We sell robotics sets to schools and clubs, and teachers keep asking for a tracked robot car kit that pupils build and program themselves with an Arduino-type controller. It should avoid obstacles, follow a hand, and obey a phone or our 2.4 GHz handset. Plan on 3,000 kits a year. It has to cost us about 45 euros to make, or nobody buys a class set.

Built up, it lives in a storage tray that gives it 220 mm front to back, 195 mm across and 180 mm of height. Keep it under 1 kg so that a ten-year-old can carry it. With nothing on board it should do at least half a metre a second. Older classes build things on the base, so the running gear must carry 3 kg, driving straight and turning on the spot, on hard floors and on carpet. Its belly has to clear 12 mm cables and door strips. It should find obstacles anywhere in the half circle ahead, out to 2 m. Floors are dusty and sometimes still damp from mopping.

Schools already own chargers for protected 18650 cells (18.4 x 67.5 mm), so run it on two of those, 7.4 V, for 2 hours. The cells must come out without tools and with the robot fully built. The controller is the Nano-size board with a built-in radio: two rows of 15 pins at 2.54 mm pitch, rows 15.24 mm apart. Pupils have screwdrivers, hex keys, spanners and pliers, but no soldering iron. A sensor plug pushed onto the wrong header mustn't kill anything, and broken bits should be replaceable one at a time.

The designer's answer:

## What 3 kg asks of a small tracked car

I take 0.81 kg for the robot. With 3 kg on board it weighs 3.81 × 9.81 = 37.4 N.

- **Straight:** at a rolling resistance of 0.1, each sprocket needs 0.1 × 37.4 / 2 × 26.5 mm = 0.05 N m.
- **Turning on a hard floor:** the weight stands on four wheels, about 53 mm ahead of and behind the middle. With plastic sliding at a friction of 0.25 and tracks 132 mm apart, each track must pull 0.25 × 37.4 × 53 / 132 = 3.8 N. That is 0.10 N m, or 0.15 N m with rolling.
- **Turning on carpet:** at a friction of 0.4 the same sum gives 0.21 N m.
- **Structure:** on uneven ground two diagonal wheels can carry everything, 19 N each.

The 33GB-520 gearmotor gives 0.1 N m rated and 0.2 N m at stall on charged cells, about 0.18 N m at 7.4 V. It turns at 215 rpm, and 20 links of 8.3 mm make 166 mm a turn, so the free speed is 0.59 m/s. Gearing down by 0.21/0.18 for carpet would leave 0.51 m/s free and less than the required 0.5 m/s when driving, still with no torque to spare. I keep the speed, and with this motor the carpet shortfall remains. Before release the kit needs a gearmotor rated for at least 0.21 N m, or more if a loaded turn on carpet measures more, plus what its own extra weight asks, that still turns at 0.5 / 0.166 × 60 = 181 rpm with nothing on board and the cells nearly empty. Its size, weight and price have to be worked out, and the motor drivers, fuses, switch, plugs and cells matched to its turning and stall currents, before any driver board or battery box mould is ordered. The model does not have these changes yet: it still shows the 33GB-520 and the drivers, fuses, switch, plugs and cells chosen for it.

## Two motors that do not fit end to end

| Choice | Taken | Alternative | Why it loses |
|---|---|---|---|
| Motors | one at the front right, one at the rear left | both at the rear, back to back | 2 × 47.5 mm of motor, 2 × 2 mm of wall and 2 × 50 mm of track make 199 mm; the tray gives 195 |
| Tracks | pinned links | one-piece rubber bands | a torn band is a whole track; a link is replaced alone |
| Distance sensing | one ultrasonic module on a servo | fixed modules | at roughly 30° each, six are needed: 6 × 45 = 270 mm of boards |
| Base | folded sheet | moulded tub | one more large mould to pay off over 3,000 a year |

Each motor shaft lies 6 mm off its gearbox centre, toward its end of the chassis. The right drive is the left one turned half round, so one set of pieces serves both sides.

## Wheels hung from one side

The chassis is 2 mm aluminium, 146 × 77 mm, with four tabs 44 mm long bent down. The weakest line runs along the pillar slots, which leave 13 mm of the top beside a tab. An idler's load acts 42.5 mm outside that line: 19 × 42.5 / (13 × 2² / 6) = 93 MPa. If the outer of a sprocket's two rings carries the load alone, 58 mm out, it is 127 MPa, against a yield near 190 MPa. Turning on carpet adds a sideways force at the floor, 51 mm below the sheet: 0.4 × 19 × 51 / 8.67 = 45 MPa, so 172 MPa in all. That is too close on a guessed friction, and the pillar slots have to be shortened before release.

The idler turns on a greased 6 mm sleeve, clamped by an M4 screw. At the tab's outer face the thread's 3.14 mm core sees 19 × 32.5 / 3.04 = 203 MPa, and turning on carpet adds 0.4 × 19 × 29.8 / 3.04 = 75 MPa. The 640 MPa yield of a class 8.8 screw then leaves 362 MPa for the nuts' preload; a tightening torque that keeps within it has still to be worked out. The axle slides 2 mm each way in its slot. From mid-slot that takes up 4 mm of track, or 0.09 mm of wear in each of 46 joints.

On the drive side an aluminium coupling carries the sprocket. The shaft's end stops on the floor of its 9.5 mm bore, which lines the sprocket up with the idler. A side screw locks it on the shaft's flat, and a flatted 8 mm spigot drives both sprocket halves.

## Keeping 92 links on four wheels

The outer ring's 20 teeth push on round lugs at the links' ends. The inner ring's teeth enter windows in the links and steer them back into line. Two guide horns on each link run between the idler's discs with 0.6 mm to spare on each side. The idler's radius is 24.8 mm, level with the sprocket's seats, so all four wheels stand on the track in one plane.

A pin grips one link by a knurled band and turns free in the next. At stall the track pulls only 0.2 / 0.0265 = 7.5 N with these motors; for the stronger pair the links and pins are to be checked again.

## Cells out, deck on

The battery box lies on the chassis, under the deck. To leave it, a cell must rise past a 20.5 mm rim, so it needs 20.5 + 18.4 = 38.9 mm under the deck. Pillars of 40 mm would leave 1 mm for fingers; 50 mm leaves 11 mm. A ribbon lifts the cells, and the snap-on lid leaves between the rear pillars.

## One eye for half a circle

An SG90 servo pans the ultrasonic module 90° each way. The head weighs about 20 g at some 20 mm from the axis. Reaching 600° a second in 0.05 s takes under 0.002 N m, and the servo is rated at 0.04 N m. Two infrared modules point 35° outward for hand following.

## Wrong plugs and stalled motors

The servo and infrared headers share one pin order: ground, 5 V, signal. Their three-way plugs also fit into the ultrasonic socket and the spare port while these are empty, and in the ultrasonic socket 5 V can meet a sensor's ground wire and kill the sensor or a controller pin. Before release both need sockets of 2 mm pitch, which those plugs cannot enter, and so does the ultrasonic module, with plugs to match at both ends of its lead, since the present ones also go over the servo and infrared pins and can do the same harm; the model still shows the 2.5 mm ones. Each motor has a 0.5 A resettable fuse and the board a 3 A one. With everything stalled the draw is about 2 × 0.9 + 0.85 × 5 / 7.4 = 2.4 A, plus the electronics.

Each motor lead runs round its end of the chassis and up outside the deck. It passes no hole, so a motor comes off with its lead and plug. The servo's lead comes up through a hole in the deck, and the sensor's flat cable keeps a loop for panning.

## What earns a mould at 3,000 kits

Links do at once, at 276,000 a year. The wheels and the battery box need hollow shapes that sheet cannot give. All other plates are cut without tooling, which is where the 45 euros decides.

| Piece | Per kit | Material | Process and what it asks |
|---|---|---|---|
| Chassis | 1 | aluminium 5052-H32 | laser-cut, bent, anodised; relief slots beside the tabs |
| Track link | 92 | acetal | moulded; parted at the pins' plane, bores cored from the sides |
| Track pin | 92 | stainless steel 304 | cold-headed, knurled, blackened |
| Sprocket halves | 2 + 2 | ABS | moulded; split at the waist so that each half leaves a simple mould |
| Idler halves | 2 + 2 | ABS | moulded, cemented together |
| Coupling | 2 | aluminium 6061-T6 | turned, flat milled |
| Deck, head plate, head foot | 1 each | acrylic, 3 mm | laser-cut flat |
| Battery box, lid | 1 each | ABS | moulded; windows under the ledges and over the hooks save slides there; the switch's openings in the box's front wall need one |
| Driver board | 1 | FR4 | etched and soldered at the works |

Motors, servo, sensors, controller, Bluetooth module, pillars, sleeves, connectors and fasteners are bought.

## Building it

1. Screw the pillars and the wired battery box to the chassis while its underside is free.
2. Fit the motors, couplings, sprockets and idlers.
3. Wrap on the pre-pinned tracks, press in each closing pin, and slide the idlers until the upper runs sag 8 to 14 mm.
4. Fit the servo, infrared modules and short pillars to the loose deck, then screw it on.
5. Add the driver board, its modules, the head and the leads; then the cells and lid.

## Against the brief

| Target | Verdict |
|---|---|
| 3,000 a year | the processes suit it; not shown for the works' pressing of 90 pins a kit, 270,000 a year, whose time has to be worked out |
| 45 euros | not costed; untooled plates, bought motors and shared left and right pieces serve it, but parts, the stronger motors, mould shares and labour have to be added up before any mould is ordered |
| 220 × 195 × 180 mm | met: 193 × 177 × 162 mm, over the infrared modules, tracks and head |
| Under 1 kg | met by estimate with these motors: 810 g; the stronger pair must add less than 190 g |
| 0.5 m/s unladen | met by calculation at 7.4 V: about 0.56 m/s; missed once the cells are nearly empty, under about 6.7 V |
| 3 kg, straight | met by calculation on a hard floor: 0.05 of 0.1 N m; carpet to be tested |
| 3 kg, turning on a hard floor | missed as a lasting load: 0.15 N m is over the rating and draws about 0.7 A through a 0.5 A fuse, so short spells only, and those are to be tested; with the cells down to 3 V each it stalls, at 0.18 × 6 / 7.4 = 0.15 N m; up to about 1.7 kg it stays within the rating |
| 3 kg, turning on carpet | missed: the motors stall and their fuses open |
| 12 mm under the belly | met with these motors: 15 mm; the stronger pair must not hang below 12 mm |
| Half circle, 2 m | pan met; range to be tested |
| 7.4 V, 2 hours | voltage met; time to be tested: 2.6 Ah allows 1.3 A on average |
| Cells out without tools | met |
| Dust and damp | to be tested; the gearmotors and servo are unsealed |
| Nano-size controller | met: two 15-way sockets, 15.24 mm apart |
| Avoiding obstacles, following a hand | provided for by the ultrasonic head and the infrared modules; to be tested |
| Phone and handset | provided for by the Bluetooth module, with Android phones only, and the controller's radio; to be tested; missed with iPhones, which do not take the HC-06's serial link: before release a Bluetooth Low Energy module on the same four pins has to replace it |
| Pupils' tools, no soldering | met, with leads soldered and idlers cemented at the works; pressing the closing pins with pliers is to be tested |
| Wrong header | met for the servo and infrared plugs on each other's headers; missed where one is pushed into the empty ultrasonic socket, or either plug of the ultrasonic lead onto their headers, until that lead's plugs and sockets have 2 mm pitch; a plug turned end for end, or an infrared lead with its two plugs swapped, is to be tested |
| Single replacements | met for what is screwed or plugged; pushing out a link's sunk pins with pupils' tools is to be tested; an idler's cemented halves, the driver board with its soldered parts, and the switch with its leads, two contacts and plug are each replaced as one |

The 3 kg belongs on the chassis, where the battery box and the deck leave little room for it; I allow the deck about 0.5 kg. Room for what the older classes build stays open: the chassis needs a load frame that stands clear of both, with its own weight added to the sums above. There are no road wheels or springs, so the lower run is unsupported between its end wheels. The sprocket's load hangs about 33 mm beyond the gearbox's bush, and 48 mm if the outer ring carries it alone; the bush's wear is to be tested on the stronger gearmotor.

design.py (build123d, millimetres) builds the pieces and their assembly, and ends with product, the parts list, where each made piece names the folder of its shop programs. Its other words: bodies: what moves as one, the first standing still; joins: how the copies of a body hold; joints: a tree, each at 0 in the pose drawn; holds_by: the pair that keeps a setting, or hand, or load; loops: pins that close a linkage; couples: gears, screws, belts and cables; rolls: how it runs on the floor; cables: drawn only; order: each copy with the way it comes from, and how far; show: about six seconds of the product at work; along: threaded on before the wire is fixed; carries: the load of its use; yearly: how many are made in a year; spec: the ratings, loads, sizes and flows of such a product; drives: what moves each axis; tools: tool points with their payload. Part 1 of 3:

FILE: design.py
"""Tracked robot car kit: link tracks on a bent chassis, a sensor deck, a driver board and a panning ultrasonic head."""

import cmath
import math

from build123d import *


# The front is toward -y and the robot's left toward +x. The right drive is the left one turned half round about z.

UP = (Align.CENTER, Align.CENTER, Align.MIN)
DOWN = (Align.CENTER, Align.CENTER, Align.MAX)
M3_CLEAR, M3_CSK, M4_CLEAR = 3.4, 5.8, 4.3
M4_WASHER_T, M4_NUT_H = 0.8, 3.2
DRAFT, SHUT_DRAFT = 1, 3.5                    # degrees on moulded walls, and where a mould's halves shut on each other

# Track; places on a link are from its outer edge, from its tight pin, and from the plane of the pins
LINKS, PITCH, TRACK_W = 46, 8.3, 45           # the pitch under pull, with each pin against the far side of its free bore
TRACK_X = 66                                  # middle of a track
TRACK_EDGE = TRACK_X + TRACK_W / 2
BARREL_R, GROUSER_H, GROUSER_STEP = 1.7, 3.3, 0.4
GROUSER_W, GROUSER_DRAFT = 2.6, 4             # in the plane of the pins
BAR_L, LUG_L, BAR_END_L = 42.5, 4.7, 3.5      # the bar's outer end is the lug that the outer teeth push on
KNUCKLES = [(7.3, 3.8), (16.9, 5.4), (26.5, 3.8), (37.5, 4.4)]   # middle, width
HINGE_GAP, SIDE_GAP = 0.25, 0.15              # round a knuckle, and at each side of it
HINGE_R = BARREL_R + HINGE_GAP
PLATE_TOP, TAB_TOP, TAB_T = 0.4, 0.8, 1.5     # the tab stands beyond the bar's inner end
WINDOW_X, WINDOW_Y, WINDOW_W, WINDOW_L = 31.8, 3.7, 4, 3.6       # takes one inner sprocket tooth
WINDOW_LEAD = (0.8, 0.1)                      # wider and longer by so much a side at its underside
GUARD_W, GUARD_T, GUARD_Z, GUARD_SLOPE = 1.1, 0.8, 1.9, 80       # arch over the window
RIB_W, RIB_H, RIB_END_H, RIB_FLARE = 0.8, 1.5, 0.9, 1.4          # the ribs as thin as acetal fills
BEND_IN, BEND_OUT = 55, 25                    # degrees that a free link turns before horns or ribs meet
HORN_XS, HORN_H, HORN_L, HORN_T, HORN_LEAN = (10.9, 24.1), 4.5, 3.6, 2.6, 0.7
PIP_X, PIP_D = 22, 1.4                        # round pip in the middle of the bar
GATE_X, GATE_NOTCH_W, GATE_NOTCH = 21.2, 2.4, 0.5                # the plate's edge clears the stub of the next link's gate
PIN_D, PIN_L, PIN_CHAMFER = 1.2, BAR_L - 0.5, 0.2
PIN_HEAD_D, PIN_HEAD_H, PIN_SEAT_DEPTH = 1.8, 0.4, 0.6
KNURL_D, KNURL_L, KNURL_LEAD = 1.3, 4, 0.2    # band under the head, 0.08 tight; its diamond knurl rises to 1.4
PIN_TIGHT, PIN_FREE, PIN_SEAT_D = 1.22, 1.4, 1.9
FREE_Y = PITCH - (PIN_FREE - PIN_D) / 2       # the free bore lies short of the pitch by its play

# Wheels
TEETH, SPOKES = 20, 10                        # two teeth to a spoke
PITCH_R = PITCH / 2 / math.sin(math.pi / TEETH)
CHORD_R = PITCH_R * math.cos(math.pi / TEETH)   # to the middle of a seated link
AXLE_Z = PITCH_R + GROUSER_H
SPROCKET_Y, IDLER_Y = 55, -51.5               # on the left side
TAKE_UP = 2                                   # the idler's axle slides so far each way to set the track's sag
IDLER_YS = {1: IDLER_Y + 1.5, -1: IDLER_Y}    # as set, by side: the left track sags 14, the right one 8
TIP_R, TIP_ROUND, FLANK, RING_T = 28.3, 1.3, 22, 2.6             # the outer ring's blunt teeth
INNER_TIP_R, INNER_TIP_ROUND, INNER_FLANK = 27.6, 0.9, 11        # the inner ring's teeth, which pass the windows
TAPER_R, TOOTH_TAPER = 25, 0.7                # the teeth thin a little toward their tips, and steer the links onto the wheel
LUG_PROUD = 0.8                               # beyond the outer ring's face
WAIST_X, WAIST_R = TRACK_X + 2, 14.5          # where the sprocket's halves meet
OUTER_RING_Z, INNER_RING_Z = TRACK_EDGE - LUG_PROUD - WAIST_X, WAIST_X - TRACK_EDGE + WINDOW_X + RING_T / 2
RIM_BORE_R, RIM_STEP_R, RING_R, RIM_STEP, RIM_DEPTH = 18.6, 21, 23.6, 0.6, 5   # the rim falls in two steps from the tooth ring to its bore
SPOKE_T, SPOKE_ROUND, SPOKE_DRAFT = 2.1, 0.6, 2
HUB_R, HUB_FACE_R, HUB_BORE, HUB_Z = 11.5, 9.5, 12, OUTER_RING_Z - 4.2
SOCKET_DEPTH, SOCKET_PLAY, SOCKET_DRAFT, BOSS_L, WHEEL_WALL = 5, 0.1, 0.55, 9, 2
PEGS, PEG_R, PEG_D, PEG_L, PEG_PLAY = 3, 11, 2.6, 1.8, 0.1     # they keep the two rings of teeth in line
HUB_WASHER_D, HUB_WASHER_T = 9, 0.8
IDLER_R = round(PITCH_R - BARREL_R, 1)        # as high over the lower run as the sprocket's seats
IDLER_FACE_R, DISC_W, DISC_GAP, RIM_LEAD = 20.2, 8.5, 17, 0.8
GATE_GROOVE_W, GATE_GROOVE = 2.6, 0.6         # keeps the stub of the mould's gate under the tread
IDLER_X = TRACK_EDGE - sum(HORN_XS) / 2         # middle of the gap
DISH, PAD_R, BOLT_R, IDLER_BORE = 4, 7.8, 6.4, 9.4
TUBE_D, SPIGOT_D, SPIGOT_L = 12, 8.8, 5
AXLE_L, SLEEVE_D, SLEEVE_BORE, SLEEVE_L = 50, 6, 4.2, 32       # the idler runs on a greased sleeve that its axle clamps
HEAD_WASHER_D, HEAD_WASHER_T = 8, 0.5         # takes the idler's side thrust under the axle's head
RUNNING_BORE, END_FLOAT = SLEEVE_D + 0.2, 0.5
OUTER_LAND, INNER_LAND = 8, 5                 # its two bearings; the outer one lies under the load

# Chassis
SHEET, BEND_R = 2, 2
CHASSIS_L, CHASSIS_W, CHASSIS_Z = 146, 77, 52
TAB_Y0, TAB_Y1, TAB_H, TAB_R = 27, 71, 37, 8
RELIEF_W, RELIEF_DEPTH = 2, 5.5
PILLAR_X, PILLAR_Y = 28.5, 59
SLOT_Y0, SLOT_Y1 = 31, 64
INNER_SLOT_X = 14
SPARE_HOLES = [(22.5, -57, 4), (22.5, -62.5, 2.5), (22.5, -43, 3), (22.5, -32, 3), (28.5, -14, 3.4), (21.5, 62, 2.5), (21.5, 42, 2.5)]
SPRUE_HOLE = 8                                # under the stub of the battery box's sprue
TAB_OUT, TAB_IN = CHASSIS_W / 2, CHASSIS_W / 2 - SHEET

# Gearmotor 33GB-520
MOTOR_D, GEARBOX_L, CAN_L, CAP_L = 33, 18.5, 22, 3
MOTOR_Y, MOTOR_Z = 49, 32
SHAFT_U, SHAFT_V = SPROCKET_Y - MOTOR_Y, AXLE_Z - MOTOR_Z
SHAFT_D, SHAFT_FLAT, SHAFT_L, BUSH_D, BUSH_L = 5, 4.5, 14, 9, 2
BUSH_HOLE = BUSH_D + 1
MOTOR_PCD = 25
MOTOR_HOLES = [(MOTOR_PCD / 2 * math.cos(a), MOTOR_PCD / 2 * math.sin(a))
               for a in (math.atan2(SHAFT_V, SHAFT_U) + math.radians(d) for d in (60, 180, 300))]
TERMINAL_V = 11

# Coupling
COUPLING_D, COUPLING_L, COUPLING_EDGE = 12, 18, 0.4
STUB_D, STUB_FLAT, STUB_L, FLAT_GAP = 8, 7, 13.5, 0.3
HUB_L = BOSS_L + SOCKET_DEPTH + WHEEL_WALL    # from the shoulder to the end of the nose, on which the hub screw's washer seats
NOSE_D, NOSE_HOLE, NOSE_EDGE = 5.6, 5.8, 0.3
SIDE_SCREW_Z, STUB_THREAD_L = 5, 8
COUPLING_X = WAIST_X - BOSS_L - COUPLING_L
COUPLING_BORE_L = TAB_IN + SHAFT_L - COUPLING_X   # the shaft's end stops on the bore's floor, with the sprocket in line with the idler

# Pillars and deck
PILLAR_AF, LONG_PILLAR, SHORT_PILLAR, PILLAR_THREAD = 4.8, 50, 15, 6
ACRYLIC, CUT_PLAY = 3, 0.3                    # play on each side of what sits in a laser-cut opening
DECK_L, DECK_W = 170, 78
DECK_Z0 = CHASSIS_Z + LONG_PILLAR
DECK_Z = DECK_Z0 + ACRYLIC
DECK_SLOT_Y0, DECK_SLOT_Y1, MID_SLOT_L = 27, 63, 18
CABLE_HOLE_X, CABLE_HOLE_Y, CABLE_HOLE_L, CABLE_HOLE_W = 4, -17, 18, 12

# Servo SG90 and head
PAN_Y = -64
SERVO_L, SERVO_W, SERVO_OFFSET, SERVO_HOLES, SERVO_EARS = 22.8, 12.2, 5.4, 28.2, 32.4
SERVO_BELOW, EAR_T, SERVO_CASE, SERVO_TOWER, SPLINE_TOP, SPLINE_D = 16, 2.5, 7.5, 12, 15.5, 4.8
SERVO_Y = PAN_Y + SERVO_OFFSET
SERVO_SEAMS = (-12, -1.5)                     # of its bottom and top covers
SERVO_NOTCH_W, SERVO_NOTCH_L = 4.2, 1.7       # lets its lead through the deck, under the front ear
HORN_TOP, ARM_T, ARM_HOLE_X = 17, 1.5, 12
FOOT_Z = DECK_Z + HORN_TOP
FOOT_W, FOOT_BACK, FOOT_LIP, FACE_AHEAD = 44, 9, 1.2, 14
FACE_W, FACE_BELOW, EAR_TOP, BROW, CROWN, CROWN_W = 48, 18, 19, 14.3, 15.3, 22
TONGUE_W, TONGUE_L, T_SLOT_X, T_NUT_Z = 16, 5, 14, 1.6
EYE_Z = FOOT_Z + ACRYLIC + FACE_BELOW
EYE_X, EYE_D, EYE_L = 13, 16, 12
SONAR_W, SONAR_H, SONAR_T, SONAR_HOLE_X, SONAR_HOLE_Z = 45, 20.6, 1.2, 20.5, 8.5
HEADER_Z, CRYSTAL_Z = 8, -7.7

# Infrared modules
IR_X, IR_Y, IR_ANGLE = 32, -78, 35
IR_L, IR_W, IR_T, IR_HOLE, IR_SPACER = 32, 14, 1.2, 7.5, 2
IR_PIN_Y, IR_PIN_Z, IR_LED_X, IR_LED_Z = 5.8, 5.2, 3.2, 3.6
IR_PASSIVES = [(k * 2.6, -16.5) for k in range(-2, 3)] + [(u, v) for u in (-5, 5) for v in (-3.5, 0.5)]

# Driver board; places on it are from its middle
BOARD_L, BOARD_W, BOARD_T, BOARD_R, BOARD_X, BOARD_Y = 107, 61, 1.6, 3, 6, 21
BOARD_HOLES = [(i * 27.5, j * 50) for i in (-1, 1) for j in (-1, 1)]
BOARD_Z0 = DECK_Z + SHORT_PILLAR
BOARD_Z = BOARD_Z0 + BOARD_T
SHORT_PILLARS = [(BOARD_X + u, BOARD_Y + v) for u, v in BOARD_HOLES]
GRID, XH_PITCH, POST, POST_GRIP, PAD_HOLE, TAIL = 2.54, 2.5, 0.64, 0.6, 1, 3
NANO_PINS, NANO_ROWS, NANO_V, NANO_L, NANO_W, NANO_T = 15, 15.24, 24.5, 48, 18, 1.6
SOCKET_H, JUMPER_L, XH_H, XH_PLUG_H, SPARE_PINS = 8.5, 14, 7, 9.8, 7
ROWS = {  # reference: middle of the row of pins, its direction, pins, pitch
    "J2": (22.5, -31.5, 90, 2, XH_PITCH),     # right motor
    "J3": (22.5, -20.5, 90, 2, XH_PITCH),     # left motor
    "J4": (0, -42.5, 0, 4, XH_PITCH),         # ultrasonic module
    "J5": (-15, -44, 0, 3, GRID),             # right infrared module
    "J6": (15, -44, 0, 3, GRID),              # left infrared module
    "J7": (13, -35, 0, 3, GRID),              # servo
    "J8": (22, 6, 90, 4, GRID),               # Bluetooth module
    "J9": (-23, 34, 270, 5, XH_PITCH),        # spare port
    "J10": (-24, 12, 90, SPARE_PINS, GRID),       # spare ground pins
    "J11": (-20, 12, 90, SPARE_PINS, GRID),       # spare 5 V pins
    "BZ1": (20, -7, 0, 2, 7.6),               # buzzer
    "U3": (21, 34, 90, 3, GRID),              # remote-control receiver
    "J12": (-20, -19, 270, 2, GRID),          # 7.4 V for accessories
    "A1 left": (NANO_ROWS / 2, NANO_V, 90, NANO_PINS, GRID),
    "A1 right": (-NANO_ROWS / 2, NANO_V, 90, NANO_PINS, GRID),
}
JACK_U, JACK_V, JACK_L, JACK_W, JACK_H, JACK_AXIS = -15, -31, 13.7, 9, 11, 6.5
JACK_SLOTS = [(0, 0, 90), (-6, 0, 90), (-3, -4.7, 0)]
PLUG_L, PLUG_TAIL = 20, 15
RADIO_L, RADIO_W, BUZZER_D, BUZZER_H = 37, 16, 12, 9.5

# Battery box; places in it are from the middle of its underside
BOX_L, BOX_W, BOX_H, BOX_Y, BOX_WALL, BOX_R, LID_T = 94, 43, 20.5, 3, 1.6, 3.5, 1.8
BOX_SCREW_Y = 18
CELL_D, CELL_L, CELL_X = 18.4, 67.5, 9.5      # protected 18650 cells
RIBBON_W, RIBBON_T = 10, 0.2                  # pulled to lift the cells out
CELL_Z = BOX_WALL + RIBBON_T + CELL_D / 2
BAY_Y0, BAY_Y1, PARTITION_T, PARTITION_H = -34.5, 39.6, 1.6, 17
STRIP, BUTTON_H, SPRING_L = 0.3, 1, 5.3       # the spring is 9 long when free
HOOK_X, HOOK_W, HOOK_T, BARB, HOOK_PLAY = -14, 7, 1.6, 0.7, 0.2   # the lid's rear hook; the front one is turned half round
LEDGE_Y, LEDGE_Z, LEDGE_OUT = 44.4, 9.2, 0.8  # where a hook catches
LIP_T, LIP_H, LIP_LEAD, LIP_PLAY = 1.2, 5.5, 1.5, 0.1             # the lid's lips enter before its hooks touch
SIDE_LIP_Y, SIDE_LIP_L, END_LIP_X, END_LIP_L = 20, 24, 9.5, 4.5
THUMB_W, THUMB_DEPTH = 14, 2                  # notch under the lid's rear edge
SWITCH_Z, SWITCH_HOLES, SWITCH_TRAVEL, RECESS = 11.5, 15, 3, 0.6
LEAD_X, LEAD_W, LEAD_DEPTH = -15, 3.8, 4      # notch for the supply lead
SUPPLY_WIRE, MOTOR_WIRE, JUMPER_WIRE = 1.4, 1.5, 1.3


def polar(radius, degrees):
    return radius * math.cos(math.radians(degrees)), radius * math.sin(math.radians(degrees))


def track_pins(idler_y, turn=0):
    """(y, z) of a pulled track's pins, as on the left side, with its sprocket turned about +x: from under the sprocket forward, round the idler, and back along the sagging upper run."""
    sprocket, idler, span = complex(SPROCKET_Y, AXLE_Z), complex(idler_y, AXLE_Z), SPROCKET_Y - idler_y
    idler_r = math.hypot(PITCH_R, PITCH / 2)  # the links lie flat on the idler, so their pins stand further out than on the sprocket
    lower, entry = span + PITCH / 2, math.atan(PITCH / 2 / PITCH_R)
    passed, rest = divmod(turn, 360 / TEETH)
    start = -PITCH_R * math.radians(rest)

    def outside_idler(pin, to):
        """A link that would cut into the rim is turned out until it lies on it."""
        if abs(idler - pin) > math.hypot(PITCH_R, PITCH):
            return to
        tangent = (idler - pin) / abs(idler - pin) * cmath.rect(PITCH, math.asin(min(PITCH_R / abs(idler - pin), 1)))
        return pin + tangent if cmath.phase((to - pin) / tangent) < 0 else to

    def walk(sag_r):
        along = (span ** 2 + (sag_r + idler_r) ** 2 - (sag_r + PITCH_R) ** 2) / (2 * span)
        leave, meet = math.asin(along / (sag_r + idler_r)), math.asin((span - along) / (sag_r + PITCH_R))
        centre = idler + cmath.rect(sag_r + idler_r, math.pi / 2 - leave)
        wrap, sag = idler_r * (math.pi - entry + leave), sag_r * (leave + meet)

        def at(s):
            if s < 0:
                return sprocket + cmath.rect(PITCH_R, -math.pi / 2 - s / PITCH_R)
            if s < lower:
                return sprocket - complex(s, PITCH_R)
            if s < lower + wrap:
                return idler + cmath.rect(idler_r, -math.pi / 2 - entry - (s - lower) / idler_r)
            if s < lower + wrap + sag:
                return centre + cmath.rect(sag_r, -math.pi / 2 - leave + (s - lower - wrap) / sag_r)
            return sprocket + cmath.rect(PITCH_R, math.pi / 2 + meet - (s - lower - wrap - sag) / PITCH_R)

        s, pins = start, [at(start)]
        for _ in range(LINKS):
            s += PITCH
            for _ in range(4):
                s += PITCH - abs(at(s) - pins[-1])
            pins.append(outside_idler(pins[-1], at(s)))
        return pins[:-1], s - start - (lower + wrap + sag + PITCH_R * (math.pi + meet))

    low, high = span / 2, 50 * span
    for _ in range(30):
        sag_r = (low + high) / 2
        pins, spare = walk(sag_r)
        low, high = (low, sag_r) if spare > 0 else (sag_r, high)
    return [(pin.real, pin.imag) for pin in (pins[(k - int(passed)) % LINKS] for k in range(LINKS))]


def link_turns(pins):
    return [math.degrees(math.atan2(b[1] - a[1], b[0] - a[0])) for a, b in zip(pins, pins[1:] + pins[:1])]


def make_track_link():
    """x across the track, from its outer edge inward; the tight pin on y = 0, the free one at y = PITCH; the tread toward +z."""
    edge_y = PITCH - HINGE_R
    with BuildPart() as link:
        with BuildSketch(Plane.XY.offset(PLATE_TOP)):  # plate, with an arm to each knuckle
            Polygon((LUG_L, 0), (BAR_L, 0), (BAR_L, edge_y), (LUG_L, edge_y), align=None)
            for x, width in KNUCKLES:
                with Locations((x, PITCH / 2)):
                    Rectangle(width, PITCH)
            with Locations((GATE_X, edge_y)):
                RectangleRounded(GATE_NOTCH_W, 2 * GATE_NOTCH, 0.3, mode=Mode.SUBTRACT)
        extrude(amount=-PLATE_TOP - BARREL_R)
        with BuildSketch(Plane.XY.offset(TAB_TOP)), Locations((TRACK_W, PITCH / 2)):  # tab at the inner edge
            Rectangle(TRACK_W - BAR_L, PITCH - 2 * HINGE_R, align=(Align.MAX, Align.CENTER))
        extrude(amount=-TAB_T)
        with BuildPart():  # grouser bar, crowned about the pin
            with BuildSketch(Plane.YZ):
                Trapezoid(GROUSER_W, GROUSER_H, 90 - GROUSER_DRAFT, align=(Align.CENTER, Align.MIN))
                Circle(GROUSER_H, mode=Mode.INTERSECT)
            extrude(amount=BAR_L)
            with BuildSketch(Plane.XZ):  # its ends curve down to the barrel, and it is lower between the knuckles
                for end, run in ((0, LUG_L), (BAR_L, -BAR_END_L)):
                    with BuildLine():
                        low, high = (end, BARREL_R - 0.8), (end + run, GROUSER_H + 0.05)
                        ThreePointArc(low, (end + run / 2, GROUSER_H - 0.55), high)
                        Polyline(high, (end, GROUSER_H + 1), low)
                    make_face()
                for (a, wide_a), (b, wide_b) in zip(KNUCKLES, KNUCKLES[1:]):
                    with Locations((a + wide_a / 2, GROUSER_H - GROUSER_STEP)):
                        Rectangle(b - a - (wide_a + wide_b) / 2, 1, align=(Align.MIN, Align.MIN))
            extrude(amount=HINGE_R, both=True, mode=Mode.SUBTRACT)
        with Locations(Plane.YZ):  # barrel of the tight hinge
            Cylinder(BARREL_R, BAR_L, align=UP)
        with Locations((PIP_X, 0, GROUSER_H - GROUSER_STEP)):
            Cylinder(PIP_D / 2, GROUSER_STEP - 0.1, align=UP)
        for x, width in KNUCKLES:
            with Locations((x, PITCH, 0)):
                Cylinder(BARREL_R, width, rotation=(0, 90, 0))
        with BuildPart():  # low ribs that flare from the sides of each knuckle toward the bar
            with BuildSketch():
                for x, width in KNUCKLES:
                    for side in (-1, 1):
                        top = x + side * (width - RIB_W) / 2
                        root = max(top + side * RIB_FLARE, LUG_L + RIB_W / 2)
                        Polygon((root - RIB_W / 2, 1), (root + RIB_W / 2, 1), (top + RIB_W / 2, edge_y), (top + RIB_W / 2, PITCH - 1), (top - RIB_W / 2, PITCH - 1), (top - RIB_W / 2, edge_y), align=None)
            extrude(amount=RIB_H)
            with BuildSketch(Plane.YZ):
                Polygon((0, 0), (PITCH, 0), (PITCH, RIB_END_H), (edge_y, RIB_END_H), (BARREL_R, RIB_H), (0, RIB_H), align=None)
            extrude(amount=TRACK_W, mode=Mode.INTERSECT)
        for x, width in KNUCKLES:  # room for the next link's knuckles
            with Locations((x, 0, HINGE_R)):
                Box(width + 2 * SIDE_GAP, 2 * HINGE_R, 2 * HINGE_R, align=DOWN, mode=Mode.SUBTRACT)
        with BuildSketch(Plane.XY.offset(PLATE_TOP)), Locations((WINDOW_X, WINDOW_Y)):  # tooth window
            RectangleRounded(WINDOW_W, WINDOW_L, 0.4)
        with BuildSketch(Plane.XY.offset(-BARREL_R)), Locations((WINDOW_X, WINDOW_Y)):
            RectangleRounded(WINDOW_W + 2 * WINDOW_LEAD[0], WINDOW_L + 2 * WINDOW_LEAD[1], 0.4)
        loft(mode=Mode.SUBTRACT)
        with BuildSketch(Plane.XZ.offset(-WINDOW_Y)), Locations((WINDOW_X, PLATE_TOP)):  # its guard
            Trapezoid(WINDOW_W + 2 * GUARD_W, GUARD_Z + GUARD_T - PLATE_TOP, GUARD_SLOPE, align=(Align.CENTER, Align.MIN))
            Trapezoid(WINDOW_W, GUARD_Z - PLATE_TOP, GUARD_SLOPE, align=(Align.CENTER, Align.MIN), mode=Mode.SUBTRACT)
        extrude(amount=GUARD_W / 2, both=True)
        for x, lean in zip(HORN_XS, (HORN_LEAN, -HORN_LEAN)):  # guide horns; their sloping outer faces lead them between the idler's discs
            with BuildSketch(Plane.XY.offset(-BARREL_R)), Locations((x, PITCH / 2)):
                RectangleRounded(HORN_T, HORN_L, 0.5)
            with BuildSketch(Plane.XY.offset(-BARREL_R - HORN_H)), Locations((x + lean, PITCH / 2)):
                RectangleRounded(1, 1.8, 0.4)
            loft()
        with Locations(Plane.YZ):
            Cylinder(PIN_TIGHT / 2, TRACK_W, align=UP, mode=Mode.SUBTRACT)
            Cylinder(PIN_SEAT_D / 2, PIN_SEAT_DEPTH, align=UP, mode=Mode.SUBTRACT)
            with Locations((FREE_Y, 0)):
                Cylinder(PIN_FREE / 2, TRACK_W, align=UP, mode=Mode.SUBTRACT)
    return link.part


PIN_TIP_Z = PIN_HEAD_H - PIN_L  # z = 0 under its head
PIN_PROFILE = [(0, PIN_TIP_Z), (PIN_D / 2 - PIN_CHAMFER, PIN_TIP_Z), (PIN_D / 2, PIN_TIP_Z + PIN_CHAMFER), (PIN_D / 2, -KNURL_L - KNURL_LEAD), (KNURL_D / 2, -KNURL_L),
               (KNURL_D / 2, 0), (PIN_HEAD_D / 2, 0), (PIN_HEAD_D / 2, PIN_HEAD_H - PIN_CHAMFER), (PIN_HEAD_D / 2 - PIN_CHAMFER, PIN_HEAD_H), (0, PIN_HEAD_H)]


def make_track_pin():
    """The shank slips through both links; the knurled band bites into the outer lug only, whose acetal sinks into the knurl."""
    with BuildPart() as pin:
        with BuildSketch(Plane.XZ):
            Polygon(*PIN_PROFILE, align=None)
        revolve(axis=Axis.Z)
    return pin.part


def toothed_ring(z, bore_r, root_r, tip_r, tip_round, flank, face_taper, lag=0):
    """A sprocket ring from z up, with straight flanks and round tips; a gap lies on +x, but for the lag in degrees."""
    centre, foot = tip_r - tip_round, root_r - 1
    touch = Vector(centre, 0) + Vector(polar(tip_round, 90 - flank))
    half_foot = touch.Y + (touch.X - foot) * math.tan(math.radians(flank))
    with BuildSketch(mode=Mode.PRIVATE) as tooth:
        with BuildLine():
            ThreePointArc((touch.X, -touch.Y), (tip_r, 0), touch)
            Polyline(touch, (foot, half_foot), (foot, -half_foot), (touch.X, -touch.Y))
        make_face()
    with BuildPart() as ring:
        with BuildSketch(Plane.XY.offset(z)):
            Circle(root_r)
            with PolarLocations(0, TEETH, 180 / TEETH + lag):
                add(tooth.sketch)
        extrude(amount=RING_T)
        with BuildSketch(Plane.XZ), Locations((0, z)):
            Polygon((bore_r, 0), (TAPER_R, 0), (tip_r + 0.1, TOOTH_TAPER), (tip_r + 0.1, RING_T - face_taper), (TAPER_R, RING_T), (bore_r, RING_T), align=None)
        revolve(axis=Axis.Z, mode=Mode.INTERSECT)
    return ring.part


def flatted(diameter, across):
    """A round with one flat, on +x."""
    with BuildSketch() as section:
        Circle(diameter / 2)
        with Locations((across - diameter / 2, 0)):
            Rectangle(diameter, diameter, align=(Align.MIN, Align.CENTER), mode=Mode.SUBTRACT)
    return section.sketch


RIM_Z, RIM_TOP = OUTER_RING_Z - RIM_DEPTH, OUTER_RING_Z - 2 * RIM_STEP
SPOKE_BACK = [(WAIST_R, WHEEL_WALL), (16, 9), (RIM_BORE_R, RIM_Z)]
SPOKE_FRONT = [(HUB_R - 1.2, HUB_Z - 2.4), (13.5, RIM_TOP - 1.6), (RIM_BORE_R + 1, RIM_TOP - 0.1)]


def spokes():
    """Deep webs left from a bell; their rounded fronts arch from the rim down to the hub."""
    with BuildPart() as webs:
        with BuildSketch(Plane.XZ):
            with BuildLine():
                ThreePointArc(*SPOKE_BACK)
                ThreePointArc(*SPOKE_FRONT)
                Polyline(SPOKE_BACK[0], (WAIST_R - 1, 1), (SPOKE_FRONT[0][0], 1), SPOKE_FRONT[0])
                Polyline(SPOKE_BACK[2], (SPOKE_FRONT[2][0], RIM_Z + 0.5), SPOKE_FRONT[2])
            make_face()
        revolve(axis=Axis.Z)
        with BuildPart(mode=Mode.INTERSECT):
            for k in range(SPOKES):
                with BuildSketch(Plane.YZ.rotated((0, 0, (k + 0.25) * 360 / SPOKES)).offset(HUB_FACE_R)):
                    Trapezoid(SPOKE_T + 2 * RIM_TOP * math.tan(math.radians(SPOKE_DRAFT)), RIM_TOP + 1, 90 - SPOKE_DRAFT, align=(Align.CENTER, Align.MIN))
                extrude(amount=RING_R)
        fronts = webs.faces().sort_by(Axis.Z)[-SPOKES:]
        fillet([edge for front in fronts for edge in front.edges().sort_by(SortBy.LENGTH)[-2:]], SPOKE_ROUND)
    return webs.part


def make_outer_sprocket():
    """z = 0 at the waist, +z outward."""
    ring_z, floor_z, step_z = OUTER_RING_Z - RING_T, SOCKET_DEPTH + WHEEL_WALL, OUTER_RING_Z - RIM_STEP
    with BuildPart() as sprocket:
        with BuildSketch(Plane.XZ) as hub:  # cored from the waist
            Polygon((NOSE_HOLE / 2, 0), (5.8, 0), (5.9, SOCKET_DEPTH), (7.4, SOCKET_DEPTH), (7.7, HUB_Z - WHEEL_WALL), (9.3, HUB_Z - WHEEL_WALL), (9.6, 0),
                    (WAIST_R, 0), (WAIST_R, WHEEL_WALL), (HUB_R + 0.25, WHEEL_WALL), (HUB_R, HUB_Z - 0.3), (HUB_FACE_R, HUB_Z - 0.3), (HUB_FACE_R, HUB_Z),
                    (HUB_BORE / 2, HUB_Z), (HUB_BORE / 2 - 0.2, floor_z), (NOSE_HOLE / 2, floor_z), align=None)  # inside
            fillet(hub.vertices().sort_by_distance((HUB_R, HUB_Z, 0))[0], 0.6)
        revolve(axis=Axis.Z)
        with BuildSketch(Plane.XZ):  # stepped rim
            Polygon((RIM_BORE_R, RIM_Z), (RIM_STEP_R, RIM_Z), (RIM_STEP_R + 0.6, ring_z), (RING_R, ring_z), (RING_R, step_z), (RIM_STEP_R + 0.2, step_z), (RIM_STEP_R, RIM_TOP),
                    (RIM_BORE_R + 0.1, RIM_TOP), align=None)
        revolve(axis=Axis.Z)
        add(toothed_ring(ring_z, RING_R, PITCH_R - BARREL_R, TIP_R, TIP_ROUND, FLANK, 0))
        add(spokes())
        with Locations((0, 0, step_z)), PolarLocations((RIM_STEP_R + RING_R) / 2, TEETH, 180 / TEETH):  # imitated bolts
            Cylinder(0.5, 0.3, align=UP)
        extrude(Pos(0, 0, SOCKET_DEPTH) * flatted(STUB_D + SOCKET_PLAY, STUB_FLAT + SOCKET_PLAY), amount=SOCKET_DEPTH, dir=(0, 0, -1), taper=-SOCKET_DRAFT, mode=Mode.SUBTRACT)
        Cone(STUB_D / 2 + 0.5, STUB_D / 2 - 1.1, 1.6, align=UP, mode=Mode.SUBTRACT)  # lead-in
        with PolarLocations(PEG_R, PEGS):
            Cylinder(PEG_D / 2, PEG_L, align=DOWN)
        chamfer(sprocket.edges().group_by(Axis.Z)[0], 0.4)
    return sprocket.part


BELL_R = 22.5
BELL_BACK = [(WAIST_R, 0), (16.5, 5.5), (BELL_R, INNER_RING_Z - RING_T)]
BELL_FRONT = [(WAIST_R - 1.8, WHEEL_WALL), (15.3, 7.3), (BELL_R - 1, INNER_RING_Z - 0.6)]
WINDOW_LAG = math.degrees((PITCH / 2 - WINDOW_Y) / CHORD_R)  # a window lies nearer to its link's tight pin


def make_inner_sprocket():
    """z = 0 at the waist, +z toward the chassis."""
    with BuildPart() as sprocket:
        with BuildSketch(Plane.XZ):
            with BuildLine():
                ThreePointArc(*BELL_BACK)
                ThreePointArc(*BELL_FRONT)
                Polyline(BELL_BACK[2], (BELL_R, INNER_RING_Z), (BELL_R - 1, INNER_RING_Z), BELL_FRONT[2])
                Polyline(BELL_BACK[0], (0, 0), (0, BOSS_L), (COUPLING_D / 2, BOSS_L), (COUPLING_D / 2 + 0.15, WHEEL_WALL), BELL_FRONT[0])
            make_face()
        revolve(axis=Axis.Z)
        add(toothed_ring(INNER_RING_Z - RING_T, BELL_R, CHORD_R - BARREL_R - 0.1, INNER_TIP_R, INNER_TIP_ROUND, INNER_FLANK, TOOTH_TAPER, WINDOW_LAG))
        with PolarLocations(PEG_R, PEGS):
            Cylinder((PEG_D + PEG_PLAY) / 2, WHEEL_WALL, align=UP, mode=Mode.SUBTRACT)
        extrude(flatted(STUB_D + SOCKET_PLAY, STUB_FLAT + SOCKET_PLAY), amount=BOSS_L, taper=-SOCKET_DRAFT, mode=Mode.SUBTRACT)
        with Locations((0, 0, BOSS_L)):  # lead-in
            Cone(STUB_D / 2 - 1.1, STUB_D / 2 + 0.5, 1.6, align=DOWN, mode=Mode.SUBTRACT)
    return sprocket.part


DISC_Z0, DISC_Z1 = DISC_GAP / 2, DISC_GAP / 2 + DISC_W
PAD_Z = DISC_Z1 - DISH
WEB_BACK_Z = PAD_Z - 0.5 - WHEEL_WALL
SLEEVE_X = TAB_OUT + 2 * M4_WASHER_T + M4_NUT_H
SLEEVE_END_X = SLEEVE_X + SLEEVE_L
HEAD_SEAT_Z = SLEEVE_END_X - IDLER_X - END_FLOAT / 2


def idler_disc():
    """Rim, dished web and bolt pad of an idler half; z = 0 in the middle of the gap."""
    web_z = DISC_Z1 - 1.4
    with BuildPart() as disc:
        with BuildSketch(Plane.XZ) as section:
            Polygon((TUBE_D / 2, WEB_BACK_Z), (PAD_R, WEB_BACK_Z), (IDLER_R - 2.6, web_z - 1.5), (IDLER_R - 2.2, DISC_Z0), (IDLER_R - RIM_LEAD, DISC_Z0),
                    (IDLER_R, DISC_Z0 + RIM_LEAD), (IDLER_R - 0.1, DISC_Z1), (IDLER_FACE_R + 0.8, DISC_Z1), (IDLER_FACE_R, web_z), (PAD_R, PAD_Z - 0.5), (PAD_R, PAD_Z), (TUBE_D / 2, PAD_Z), align=None)
            fillet(section.vertices().group_by(Axis.Y)[-1], 1.2)
            fillet(section.vertices().sort_by_distance((IDLER_R - 2.6, web_z - 1.5, 0))[0], WHEEL_WALL / 2)
        revolve(axis=Axis.Z)
        with BuildSketch(Plane.XY.offset(DISC_Z0)), Locations((IDLER_R, 0)):
            Rectangle(2 * GATE_GROOVE, GATE_GROOVE_W)
        extrude(amount=DISC_W, taper=-DRAFT, mode=Mode.SUBTRACT)
        with Locations((0, 0, PAD_Z)), PolarLocations(BOLT_R, 6):
            Cylinder(0.8, 1, align=UP)
    return disc.part


def web_root(idler):
    """The inside corner where an idler's web meets its hub."""
    return idler.edges().filter_by(GeomType.CIRCLE).filter_by(lambda e: abs(e.arc_center.Z - WEB_BACK_Z) < 0.01).sort_by(SortBy.RADIUS)[0]


def make_outer_idler():
    with BuildPart() as idler:
        add(idler_disc())
        with BuildSketch(Plane.XZ):  # hub, with the outer bearing and the well for the axle's head
            Polygon((RUNNING_BORE / 2 + 0.3, -SPIGOT_L), (SPIGOT_D / 2 - 0.35, -SPIGOT_L), (SPIGOT_D / 2 - 0.08, -SPIGOT_L + 0.5), (SPIGOT_D / 2, 0), (TUBE_D / 2, 0), (TUBE_D / 2 + 0.3, PAD_Z),
                    (IDLER_BORE / 2, PAD_Z), (IDLER_BORE / 2 - 0.2, HEAD_SEAT_Z), (RUNNING_BORE / 2, HEAD_SEAT_Z), (RUNNING_BORE / 2, HEAD_SEAT_Z - OUTER_LAND), align=None)
        revolve(axis=Axis.Z)
        fillet(web_root(idler), WHEEL_WALL / 2)
    return idler.part


IDLER_BOSS_Z = IDLER_X - SLEEVE_X - END_FLOAT / 2
IDLER_LAND_Z = IDLER_BOSS_Z - 0.3 - INNER_LAND


def make_inner_idler():
    with BuildPart() as idler:
        add(idler_disc())
        with BuildSketch(Plane.XZ):  # socket, and the boss with the inner bearing; the room between the bearings holds grease
            Polygon((SPIGOT_D / 2 + 0.45, 0), (TUBE_D / 2, 0), (TUBE_D / 2 + 0.2, PAD_Z), (5, PAD_Z), (4.7, IDLER_BOSS_Z), (RUNNING_BORE / 2 + 0.3, IDLER_BOSS_Z), (RUNNING_BORE / 2, IDLER_LAND_Z + INNER_LAND),
                    (RUNNING_BORE / 2, IDLER_LAND_Z), (RUNNING_BORE / 2 + 0.5, SPIGOT_L + 0.3), (SPIGOT_D / 2, SPIGOT_L + 0.3), (SPIGOT_D / 2 + 0.05, 0.4), align=None)
        revolve(axis=Axis.Z)
        fillet(web_root(idler), WHEEL_WALL / 2)
    return idler.part


def make_coupling():
    """z = 0 at the motor's end; the flat and the side screw on +x."""
    top = COUPLING_L + HUB_L
    with BuildPart() as coupling:
        Cylinder(COUPLING_D / 2, COUPLING_L, align=UP)
        for diameter, length, edge in ((STUB_D, STUB_L, COUPLING_EDGE), (NOSE_D, HUB_L, NOSE_EDGE)):
            Cylinder(diameter / 2, COUPLING_L + length, align=UP)
            chamfer(coupling.edges().sort_by(Axis.Z)[-1], edge)
        Cylinder(SHAFT_D / 2, COUPLING_BORE_L, align=UP, mode=Mode.SUBTRACT)  # for the 5 mm shaft of a 33GB-520
        chamfer(coupling.edges().group_by(Axis.Z)[0], COUPLING_EDGE)
        with Locations((0, 0, top)):
            Cylinder(1.5, STUB_THREAD_L, align=DOWN, mode=Mode.SUBTRACT)
            Cylinder(1.25, STUB_THREAD_L + 2, align=DOWN, mode=Mode.SUBTRACT)
        with Locations((STUB_FLAT - STUB_D / 2, 0, COUPLING_L + FLAT_GAP)):
            Box(STUB_D, STUB_D, STUB_L, align=(Align.MIN, Align.CENTER, Align.MIN), mode=Mode.SUBTRACT)
        with Locations(Plane.YZ), Locations((0, SIDE_SCREW_Z)):
            Cylinder(1.5, COUPLING_D, align=UP, mode=Mode.SUBTRACT)
    return coupling.part


CHASSIS_SLOTS = [(i * PILLAR_X, j) for i in (-1, 1) for j in (-1, 1)] + [(i * INNER_SLOT_X, 1) for i in (-1, 1)]
CHASSIS_HOLES = [(i * x, y, d) for x, y, d in SPARE_HOLES for i in (-1, 1)] + [(0, BOX_Y + j * BOX_SCREW_Y, M3_CLEAR) for j in (-1, 1)] + [(0, BOX_Y, SPRUE_HOLE)]
BEND_X = TAB_IN - BEND_R


def chassis_top():
    """The flat top with its slots and holes; the four tabs spring from x = +-BEND_X."""
    with BuildSketch() as top:
        RectangleRounded(2 * BEND_X, CHASSIS_L, CHASSIS_L / 2 - TAB_Y1)
        Rectangle(CHASSIS_W, 2 * (TAB_Y0 - RELIEF_W))
        with GridLocations(CHASSIS_W, 2 * TAB_Y0 - RELIEF_W, 2, 2):
            SlotOverall(2 * RELIEF_DEPTH, RELIEF_W, mode=Mode.SUBTRACT)
        with Locations(*[(x, j * (SLOT_Y0 + SLOT_Y1) / 2) for x, j in CHASSIS_SLOTS]):
            SlotOverall(SLOT_Y1 - SLOT_Y0, M3_CLEAR, rotation=90, mode=Mode.SUBTRACT)
        for x, y, d in CHASSIS_HOLES:
            with Locations((x, y)):
                Circle(d / 2, mode=Mode.SUBTRACT)
    return top.sketch


def make_chassis():
    """z = 0 on the top face."""
    with BuildPart(mode=Mode.PRIVATE) as tabs:  # the left pair
        for y in (TAB_Y1, -TAB_Y0):
            with BuildSketch(Plane.XZ.offset(-y)):
                with Locations((BEND_X, -SHEET - BEND_R)):
                    Circle(BEND_R + SHEET)
                    Circle(BEND_R, mode=Mode.SUBTRACT)
                    Rectangle(TAB_H, TAB_H, align=(Align.MIN, Align.MIN), mode=Mode.INTERSECT)
                with Locations((TAB_IN, -TAB_H)):
                    Rectangle(SHEET, TAB_H - SHEET - BEND_R, align=(Align.MIN, Align.MIN))
            extrude(amount=TAB_Y1 - TAB_Y0)
        fillet(tabs.edges().filter_by(Axis.X).group_by(Axis.Z)[0], TAB_R)
        with Locations(Plane.YZ.offset(TAB_OUT)):
            with Locations((SPROCKET_Y, AXLE_Z - CHASSIS_Z)):
                Hole(BUSH_HOLE / 2, SHEET)
            with Locations(*[(MOTOR_Y + u, MOTOR_Z + v - CHASSIS_Z) for u, v in MOTOR_HOLES]):
                CounterSinkHole(M3_CLEAR / 2, M3_CSK / 2, SHEET, 90)
        with BuildSketch(Plane.YZ.offset(TAB_IN)), Locations((IDLER_Y, AXLE_Z - CHASSIS_Z)):  # the axle's washers cover this slot
            SlotCenterToCenter(2 * TAKE_UP, M4_CLEAR)
        extrude(amount=SHEET, mode=Mode.SUBTRACT)
    with BuildPart() as chassis:
        extrude(chassis_top(), amount=-SHEET)
        with PolarLocations(0, 2):
            add(tabs.part)
    return chassis.part


def make_deck():
    with BuildPart() as deck:
        with BuildSketch():
            RectangleRounded(DECK_W, DECK_L, 2)
            with GridLocations(2 * PILLAR_X, DECK_SLOT_Y0 + DECK_SLOT_Y1, 2, 2):
                SlotOverall(DECK_SLOT_Y1 - DECK_SLOT_Y0, M3_CLEAR, rotation=90, mode=Mode.SUBTRACT)
            with GridLocations(2 * PILLAR_X, 0, 2, 1):
                SlotOverall(MID_SLOT_L, M3_CLEAR, rotation=90, mode=Mode.SUBTRACT)
            with Locations((CABLE_HOLE_X, CABLE_HOLE_Y)):
                SlotOverall(CABLE_HOLE_L, CABLE_HOLE_W, mode=Mode.SUBTRACT)
            with Locations((0, SERVO_Y)):  # seat of an SG90 servo
                RectangleRounded(SERVO_W + 2 * CUT_PLAY, SERVO_L + 2 * CUT_PLAY, 0.5, mode=Mode.SUBTRACT)
                with GridLocations(0, SERVO_HOLES, 1, 2):
                    Circle(1.1, mode=Mode.SUBTRACT)
                with Locations((0, -SERVO_L / 2)):  # notch for its lead, open to the front screw's hole
                    RectangleRounded(SERVO_NOTCH_W, 2 * SERVO_NOTCH_L, 0.5, mode=Mode.SUBTRACT)
                    Rectangle(2.2, SERVO_HOLES - SERVO_L, mode=Mode.SUBTRACT)
            with Locations(*SHORT_PILLARS, (-IR_X, IR_Y), (IR_X, IR_Y)):
                Circle(M3_CLEAR / 2, mode=Mode.SUBTRACT)
        extrude(amount=ACRYLIC)
    return deck.part


def make_head_plate():
    """Flat as cut: the origin between the eyes, on the back face."""
    half = [(TONGUE_W / 2, -FACE_BELOW - TONGUE_L), (TONGUE_W / 2, -FACE_BELOW), (FACE_W / 2, -FACE_BELOW), (FACE_W / 2, EAR_TOP), (FACE_W / 2 - 3, EAR_TOP),
            (14.5, BROW), (CROWN_W / 2, BROW), (CROWN_W / 2, CROWN)]
    with BuildPart() as plate:
        with BuildSketch() as face:
            Polygon(*half, *[(-x, y) for x, y in reversed(half)], align=None)
            fillet(face.vertices().filter_by(lambda v: abs(v.X) > FACE_W / 2 - 4), 1.5)
            with GridLocations(2 * EYE_X, 0, 2, 1):  # seats of an HC-SR04
                Circle(EYE_D / 2 + CUT_PLAY, mode=Mode.SUBTRACT)
            with GridLocations(2 * SONAR_HOLE_X, 2 * SONAR_HOLE_Z, 2, 2):
                Circle(1.1, mode=Mode.SUBTRACT)
            with Locations((0, HEADER_Z)):
                RectangleRounded(12, 3.6, 0.8, mode=Mode.SUBTRACT)
            with Locations((0, CRYSTAL_Z)):
                SlotOverall(11.4, 4.6, mode=Mode.SUBTRACT)
            with Locations((-T_SLOT_X, -FACE_BELOW), (T_SLOT_X, -FACE_BELOW)):  # T-slots for M2 nuts
                Rectangle(2.2, 6, align=(Align.CENTER, Align.MIN), mode=Mode.SUBTRACT)
                with Locations((0, T_NUT_Z)):
                    Rectangle(4.2, 2.1, align=(Align.CENTER, Align.MIN), mode=Mode.SUBTRACT)
        extrude(amount=ACRYLIC)
    return plate.part


T_SCREW_Y = -FACE_AHEAD + ACRYLIC / 2


def make_head_foot():
    """The origin on the pan axis."""
    front = -FACE_AHEAD - FOOT_LIP
    with BuildPart() as foot:
        with BuildSketch():
            with Locations((0, front)):
                RectangleRounded(FOOT_W, FOOT_BACK - front, 1.5, align=(Align.CENTER, Align.MIN))
                Rectangle(TONGUE_W + 2 * CUT_PLAY, 2 * (FOOT_LIP + ACRYLIC), mode=Mode.SUBTRACT)
            Circle(2.5, mode=Mode.SUBTRACT)  # way to the horn's screw
            with Locations(*[(i * x, y) for i in (-1, 1) for x, y in ((T_SLOT_X, T_SCREW_Y), (ARM_HOLE_X, 0))]):
                Circle(1.1, mode=Mode.SUBTRACT)
        extrude(amount=ACRYLIC)
    return foot.part


def on_row(reference):
    u, v, angle, _, _ = ROWS[reference]
    return Location((u, v, 0), angle)


def make_driver_board():
    with BuildPart() as board:
        with BuildSketch():
            RectangleRounded(BOARD_W, BOARD_L, BOARD_R)
            with Locations(*BOARD_HOLES):
                Circle(1.6, mode=Mode.SUBTRACT)
            for reference, (_, _, _, pins, pitch) in ROWS.items():
                with Locations(on_row(reference)), GridLocations(pitch, 0, pins, 1):
                    Circle(PAD_HOLE / 2, mode=Mode.SUBTRACT)
            for u, v, angle in JACK_SLOTS:
                with Locations((JACK_U + u, JACK_V + v)):
                    SlotOverall(3, PAD_HOLE, rotation=angle, mode=Mode.SUBTRACT)
        extrude(amount=BOARD_T)
    return board.part


LEAN, SHUT_LEAN = math.tan(math.radians(DRAFT)), math.tan(math.radians(SHUT_DRAFT))
SWITCH_FACE = Plane((0, -BOX_L / 2 + (BOX_H - SWITCH_Z) * LEAN, SWITCH_Z), (1, 0, 0), (0, -1, -LEAN))  # the front wall's outside


def box_outline(inset):
    with BuildSketch() as outline:
        RectangleRounded(BOX_W - 2 * inset, BOX_L - 2 * inset, BOX_R - inset)
    return outline.sketch


def box_room():
    """The hollow of the battery box, less all that stands in it."""
    with BuildPart() as room:
        extrude(Pos(0, 0, BOX_H) * box_outline(BOX_WALL), amount=BOX_H - BOX_WALL, dir=(0, 0, -1), taper=DRAFT)
        with BuildSketch(Plane.YZ), Locations((BAY_Y0 - PARTITION_T / 2, 0), (BAY_Y1 + PARTITION_T / 2, 0)):  # partitions for the contacts
            foot, top = PARTITION_T / 2 + 0.16, PARTITION_T / 2 - 0.16 * (BOX_H / PARTITION_H - 1)
            Polygon((-foot, 0), (foot, 0), (top, BOX_H), (-top, BOX_H), align=None)
        extrude(amount=BOX_W / 2, both=True, mode=Mode.SUBTRACT)
        fillet(room.edges().filter_by(lambda e: e.center().Z < BOX_WALL + 0.1 or (e.center().Z < BOX_H - 1 and BAY_Y0 - 3 < e.center().Y < BAY_Y1 + 3)), BOX_WALL / 2)
        extrude(Pos(0, 0, BOX_H) * box_outline(BOX_WALL), amount=BOX_H - PARTITION_H, dir=(0, 0, -1), taper=DRAFT)  # over the partitions
        with BuildSketch(Plane.XZ), Locations((0, BOX_H)):  # gap that lets the switch's lugs in
            Trapezoid(9, BOX_H - BOX_WALL, 90 - DRAFT, rotation=180, align=(Align.CENTER, Align.MIN))
        extrude(amount=BOX_L / 2 - 4, dir=(0, -1, 0))
        with BuildPart(mode=Mode.SUBTRACT):  # saddles
            with BuildSketch(Plane.YZ), GridLocations(BOX_SCREW_Y, 0, 2, 1):
                Trapezoid(1.2, 6.5, 89, align=(Align.CENTER, Align.MIN))
            extrude(amount=BOX_W / 2, both=True)
            with Locations((-CELL_X, 0, CELL_Z), (CELL_X, 0, CELL_Z)):
                Cylinder(CELL_D / 2 + 0.1, BOX_L, rotation=(90, 0, 0), mode=Mode.SUBTRACT)
    return room.part


def switch_openings():
    with BuildPart() as openings:
        with BuildSketch(SWITCH_FACE.offset(1)):
            RectangleRounded(20.5, 6.5, 1)
        extrude(amount=-1 - RECESS)
        with BuildSketch(SWITCH_FACE):
            Rectangle(3.6 + SWITCH_TRAVEL, 3.6)
            with GridLocations(SWITCH_HOLES, 0, 2, 1):
                Circle(1.1)
        extrude(amount=-BOX_WALL)
    return openings.part

def rim_notches():
    """For the lead in the front wall, and for a thumbnail in the rear wall."""
    with BuildPart() as notches:
        for x, side, width, depth in ((LEAD_X, -1, LEAD_W, LEAD_DEPTH), (0, 1, THUMB_W, THUMB_DEPTH)):
            with BuildSketch(Plane.XZ.offset(-side * (BOX_L / 2 - BOX_WALL - 0.5))), Locations((x, BOX_H)):
                Trapezoid(width, depth, 87, rotation=180, align=(Align.CENTER, Align.MIN))
            extrude(amount=BOX_W, dir=(0, side, 0))
    return notches.part


def at_hooks(section, widths):
    """A (y, z) section carried across both of the lid's hooks; widths: at its lowest and its highest point."""
    low, high = min(z for _, z in section), max(z for _, z in section)
    with BuildPart(mode=Mode.PRIVATE) as rear:
        with BuildSketch(Plane.YZ.offset(HOOK_X)):
            Polygon(*section, align=None)
        extrude(amount=HOOK_W, both=True)
        with BuildSketch(Plane.XZ), Locations((HOOK_X, 0)):
            Polygon((-widths[0] / 2, low), (widths[0] / 2, low), (widths[1] / 2, high), (-widths[1] / 2, high), align=None)
        extrude(amount=BOX_L, both=True, mode=Mode.INTERSECT)
    with BuildPart() as both:
        with PolarLocations(0, 2):
            add(rear.part)
    return both.part


def ledge_windows():
    """Under each ledge the floor is open, so that the mould needs no slide."""
    wall = LEDGE_Y + LEDGE_OUT
    return at_hooks([(LEDGE_Y - 1 - LEDGE_Z * SHUT_LEAN, 0), (wall + 0.1, 0), (wall, LEDGE_Z - LEDGE_OUT), (LEDGE_Y, LEDGE_Z), (LEDGE_Y - 1, LEDGE_Z)],
                    (HOOK_W + 0.2 + 2 * LEDGE_Z * SHUT_LEAN, HOOK_W + 0.2))


def make_battery_box():
    with BuildPart() as box:
        extrude(Pos(0, 0, BOX_H) * box_outline(0), amount=BOX_H, dir=(0, 0, -1), taper=DRAFT)
        fillet(box.edges().group_by(Axis.Z)[0], 2)
        add(box_room(), mode=Mode.SUBTRACT)
        add(switch_openings(), mode=Mode.SUBTRACT)
        add(at_hooks([(LEDGE_Y, LEDGE_Z), (LEDGE_Y + 1, LEDGE_Z - 1), (LEDGE_Y + 1, LEDGE_Z + 2.7), (LEDGE_Y + 0.05, LEDGE_Z + 1)], (HOOK_W, HOOK_W - 0.2)))  # ledges: 30 deg on, 45 deg off
        add(ledge_windows(), mode=Mode.SUBTRACT)
        with Locations((0, 0, BOX_WALL)), GridLocations(0, 2 * BOX_SCREW_Y, 1, 2):
            Cylinder(M3_CLEAR / 2, BOX_WALL, align=DOWN, mode=Mode.SUBTRACT)
            Cone(M3_CLEAR / 2, M3_CSK / 2, (M3_CSK - M3_CLEAR) / 2, align=DOWN, mode=Mode.SUBTRACT)
        add(rim_notches(), mode=Mode.SUBTRACT)
    return box.part


HOOK_Y, BARB_Y = LEDGE_Y - HOOK_PLAY, LEDGE_Y + BARB
BARB_Z = LEDGE_Z - BARB - 0.1 - BOX_H  # the barb's tip, from the lid's underside
HOOK_LEAN = (LID_T - BARB_Z) * SHUT_LEAN  # a hook's root lies so far inside its barb's root


def hook_windows(reach):
    """The lid's edge is open over each barb, so that the mould needs no slide."""
    return at_hooks([(HOOK_Y - HOOK_LEAN, LID_T), (HOOK_Y, BARB_Z + BARB_Y - HOOK_Y), (BARB_Y, BARB_Z), (reach, BARB_Z), (reach, LID_T)], (HOOK_W + 0.2, HOOK_W + 0.2 + 2 * HOOK_LEAN))


def lid_lip(half, length):
    """A chamfered lip that hangs inside a wall of the box whose outside is at x = half."""
    x = half - BOX_WALL - LIP_PLAY
    with BuildPart() as lip:
        with BuildSketch(Plane.XZ):
            Polygon((x - LIP_T, 0), (x - LIP_T + 0.1, -LIP_H), (x - 0.6, -LIP_H), (x - (LIP_H - LIP_LEAD) * LEAN, LIP_LEAD - LIP_H), (x, 0), align=None)
        extrude(amount=length, both=True)
        with BuildSketch(Plane.YZ):
            Trapezoid(length, LIP_H, 87, rotation=180, align=(Align.CENTER, Align.MIN))
        extrude(amount=half, mode=Mode.INTERSECT)
    return lip.part


def make_battery_lid():
    """z = 0 on the box's rim. It comes off without a tool and leaves between the rear pillars."""
    side_lip, end_lip = lid_lip(BOX_W / 2, SIDE_LIP_L), lid_lip(BOX_L / 2, END_LIP_L)
    with BuildPart() as lid:
        extrude(box_outline(0), amount=LID_T, taper=DRAFT)
        fillet(lid.edges().group_by(Axis.Z)[-1], 1.2)
        with PolarLocations(0, 2):
            with Locations((0, -SIDE_LIP_Y), (0, SIDE_LIP_Y)):
                add(side_lip)
            with Locations(Location((END_LIP_X, 0, 0), 90)):
                add(end_lip)
        add(at_hooks([(HOOK_Y - HOOK_T - HOOK_LEAN, 0), (HOOK_Y - HOOK_T, BARB_Z - 2.2), (HOOK_Y - 0.2, BARB_Z - 2.2), (BARB_Y - 0.03, BARB_Z - 0.5), (BARB_Y, BARB_Z), (BARB_Y, 0)], (HOOK_W - 0.5, HOOK_W)))
        add(hook_windows(BOX_L / 2), mode=Mode.SUBTRACT)
    return lid.part


# Bought: gearmotor 33GB-520. z = 0 on the gearbox's face, the shaft toward +z.

def make_gearbox():
    with BuildPart() as gearbox:
        Cylinder(MOTOR_D / 2, GEARBOX_L, align=DOWN)
        chamfer(gearbox.edges().filter_by(GeomType.CIRCLE), 0.5)
        with Locations((SHAFT_U, SHAFT_V)):
            Cylinder(BUSH_D / 2, BUSH_L, align=UP)
            Cylinder(SHAFT_D / 2 + 0.02, 20, mode=Mode.SUBTRACT)
        with Locations(*MOTOR_HOLES):
            Cylinder(1.5, 5.5, align=DOWN, mode=Mode.SUBTRACT)
        with PolarLocations(MOTOR_D / 2, 3, math.degrees(math.atan2(SHAFT_V, SHAFT_U))):  # pockets of its tie screws
            Cylinder(2.2, 3, align=DOWN, mode=Mode.SUBTRACT)
    return gearbox.part


def make_motor_can():
    with BuildPart() as can:
        with Locations((0, 0, -GEARBOX_L)):
            Cylinder(MOTOR_D / 2 - 0.2, CAN_L, align=DOWN)
        fillet(can.edges().sort_by(Axis.Z)[-1], 1.2)
        with Locations((0, 0, -GEARBOX_L - CAN_L)), PolarLocations(MOTOR_D / 2 - 0.7, 4, 45):  # tabs crimped into the cap
            Box(0.8, 2.4, CAP_L - 1, align=DOWN)
    return can.part


CAP_Z = -GEARBOX_L - CAN_L - CAP_L


def make_motor_cap():
    with BuildPart() as cap:
        with Locations((0, 0, CAP_Z)):
            Cylinder(MOTOR_D / 2 - 0.2, CAP_L, align=UP)
            Cone(4.5, 5, 2.5, align=DOWN)
            with PolarLocations(MOTOR_D / 2, 4, 45):  # crimp notches
                Box(3, 3, CAP_L, align=UP, mode=Mode.SUBTRACT)
    return cap.part


def make_motor_terminal():
    with BuildPart() as terminal:
        Box(0.5, 2.8, 4, align=DOWN)
    return terminal.part


def make_motor_shaft():
    with BuildPart() as shaft:
        with Locations((0, 0, -9.9)):
            Cylinder(SHAFT_D / 2 - 0.01, SHAFT_L + 9.9, align=UP)
        chamfer(shaft.edges().sort_by(Axis.Z)[-1], 0.4)
        with Locations((SHAFT_FLAT - SHAFT_D / 2, 0, BUSH_L + 2)):
            Box(SHAFT_D, SHAFT_D, SHAFT_L, align=(Align.MIN, Align.CENTER, Align.MIN), mode=Mode.SUBTRACT)
    return shaft.part


# Bought: servo SG90. The origin is on its shaft, under the ears.

def spline():
    with BuildSketch() as teeth:
        Polygon(*[polar(SPLINE_D / 2 - 0.25 * (k % 2), k * 9) for k in range(40)], align=None)  # 20-tooth servo spline
    return teeth.sketch


def make_servo():
    with BuildPart() as servo:
        with BuildSketch(Plane.XY.offset(-SERVO_BELOW)), Locations((0, SERVO_OFFSET)):
            RectangleRounded(SERVO_W, SERVO_L, 0.8)
        extrude(amount=SERVO_BELOW + SERVO_CASE)
        with BuildSketch(*[Plane.XY.offset(z) for z in SERVO_SEAMS]), Locations((0, SERVO_OFFSET)):
            Rectangle(SERVO_W + 1, SERVO_L + 1)
            RectangleRounded(SERVO_W - 0.4, SERVO_L - 0.4, 0.6, mode=Mode.SUBTRACT)
        extrude(amount=0.3, mode=Mode.SUBTRACT)
        with BuildSketch(), Locations((0, SERVO_OFFSET)):
            RectangleRounded(SERVO_W, SERVO_EARS, 1)
            with GridLocations(0, SERVO_HOLES, 1, 2):
                Circle(1.1, mode=Mode.SUBTRACT)
            with GridLocations(0, SERVO_EARS, 1, 2):
                Rectangle(1.1, 3, mode=Mode.SUBTRACT)
        extrude(amount=EAR_T)
        with BuildSketch(Plane.XY.offset(SERVO_CASE)):  # gear tower
            Circle(5.8)
            with Locations((0, 3.5)):
                SlotOverall(10.6, 5.4, rotation=90)
        extrude(amount=SERVO_TOWER - SERVO_CASE)
        fillet(servo.faces().sort_by(Axis.Z)[-1].edges(), 0.5)
        with Locations((0, 0, SERVO_TOWER)):
            Cylinder(SPLINE_D / 2 + 0.05, 6, align=DOWN, mode=Mode.SUBTRACT)
    return servo.part


def make_servo_shaft():
    with BuildPart() as shaft:
        with Locations((0, 0, SERVO_TOWER + 0.2)):
            Cylinder(SPLINE_D / 2, 6.1, align=DOWN)
        extrude(Pos(0, 0, SERVO_TOWER + 0.2) * spline(), amount=SPLINE_TOP - SERVO_TOWER - 0.2)
        with Locations((0, 0, SPLINE_TOP)):
            Cylinder(1, 5.5, align=DOWN, mode=Mode.SUBTRACT)
    return shaft.part
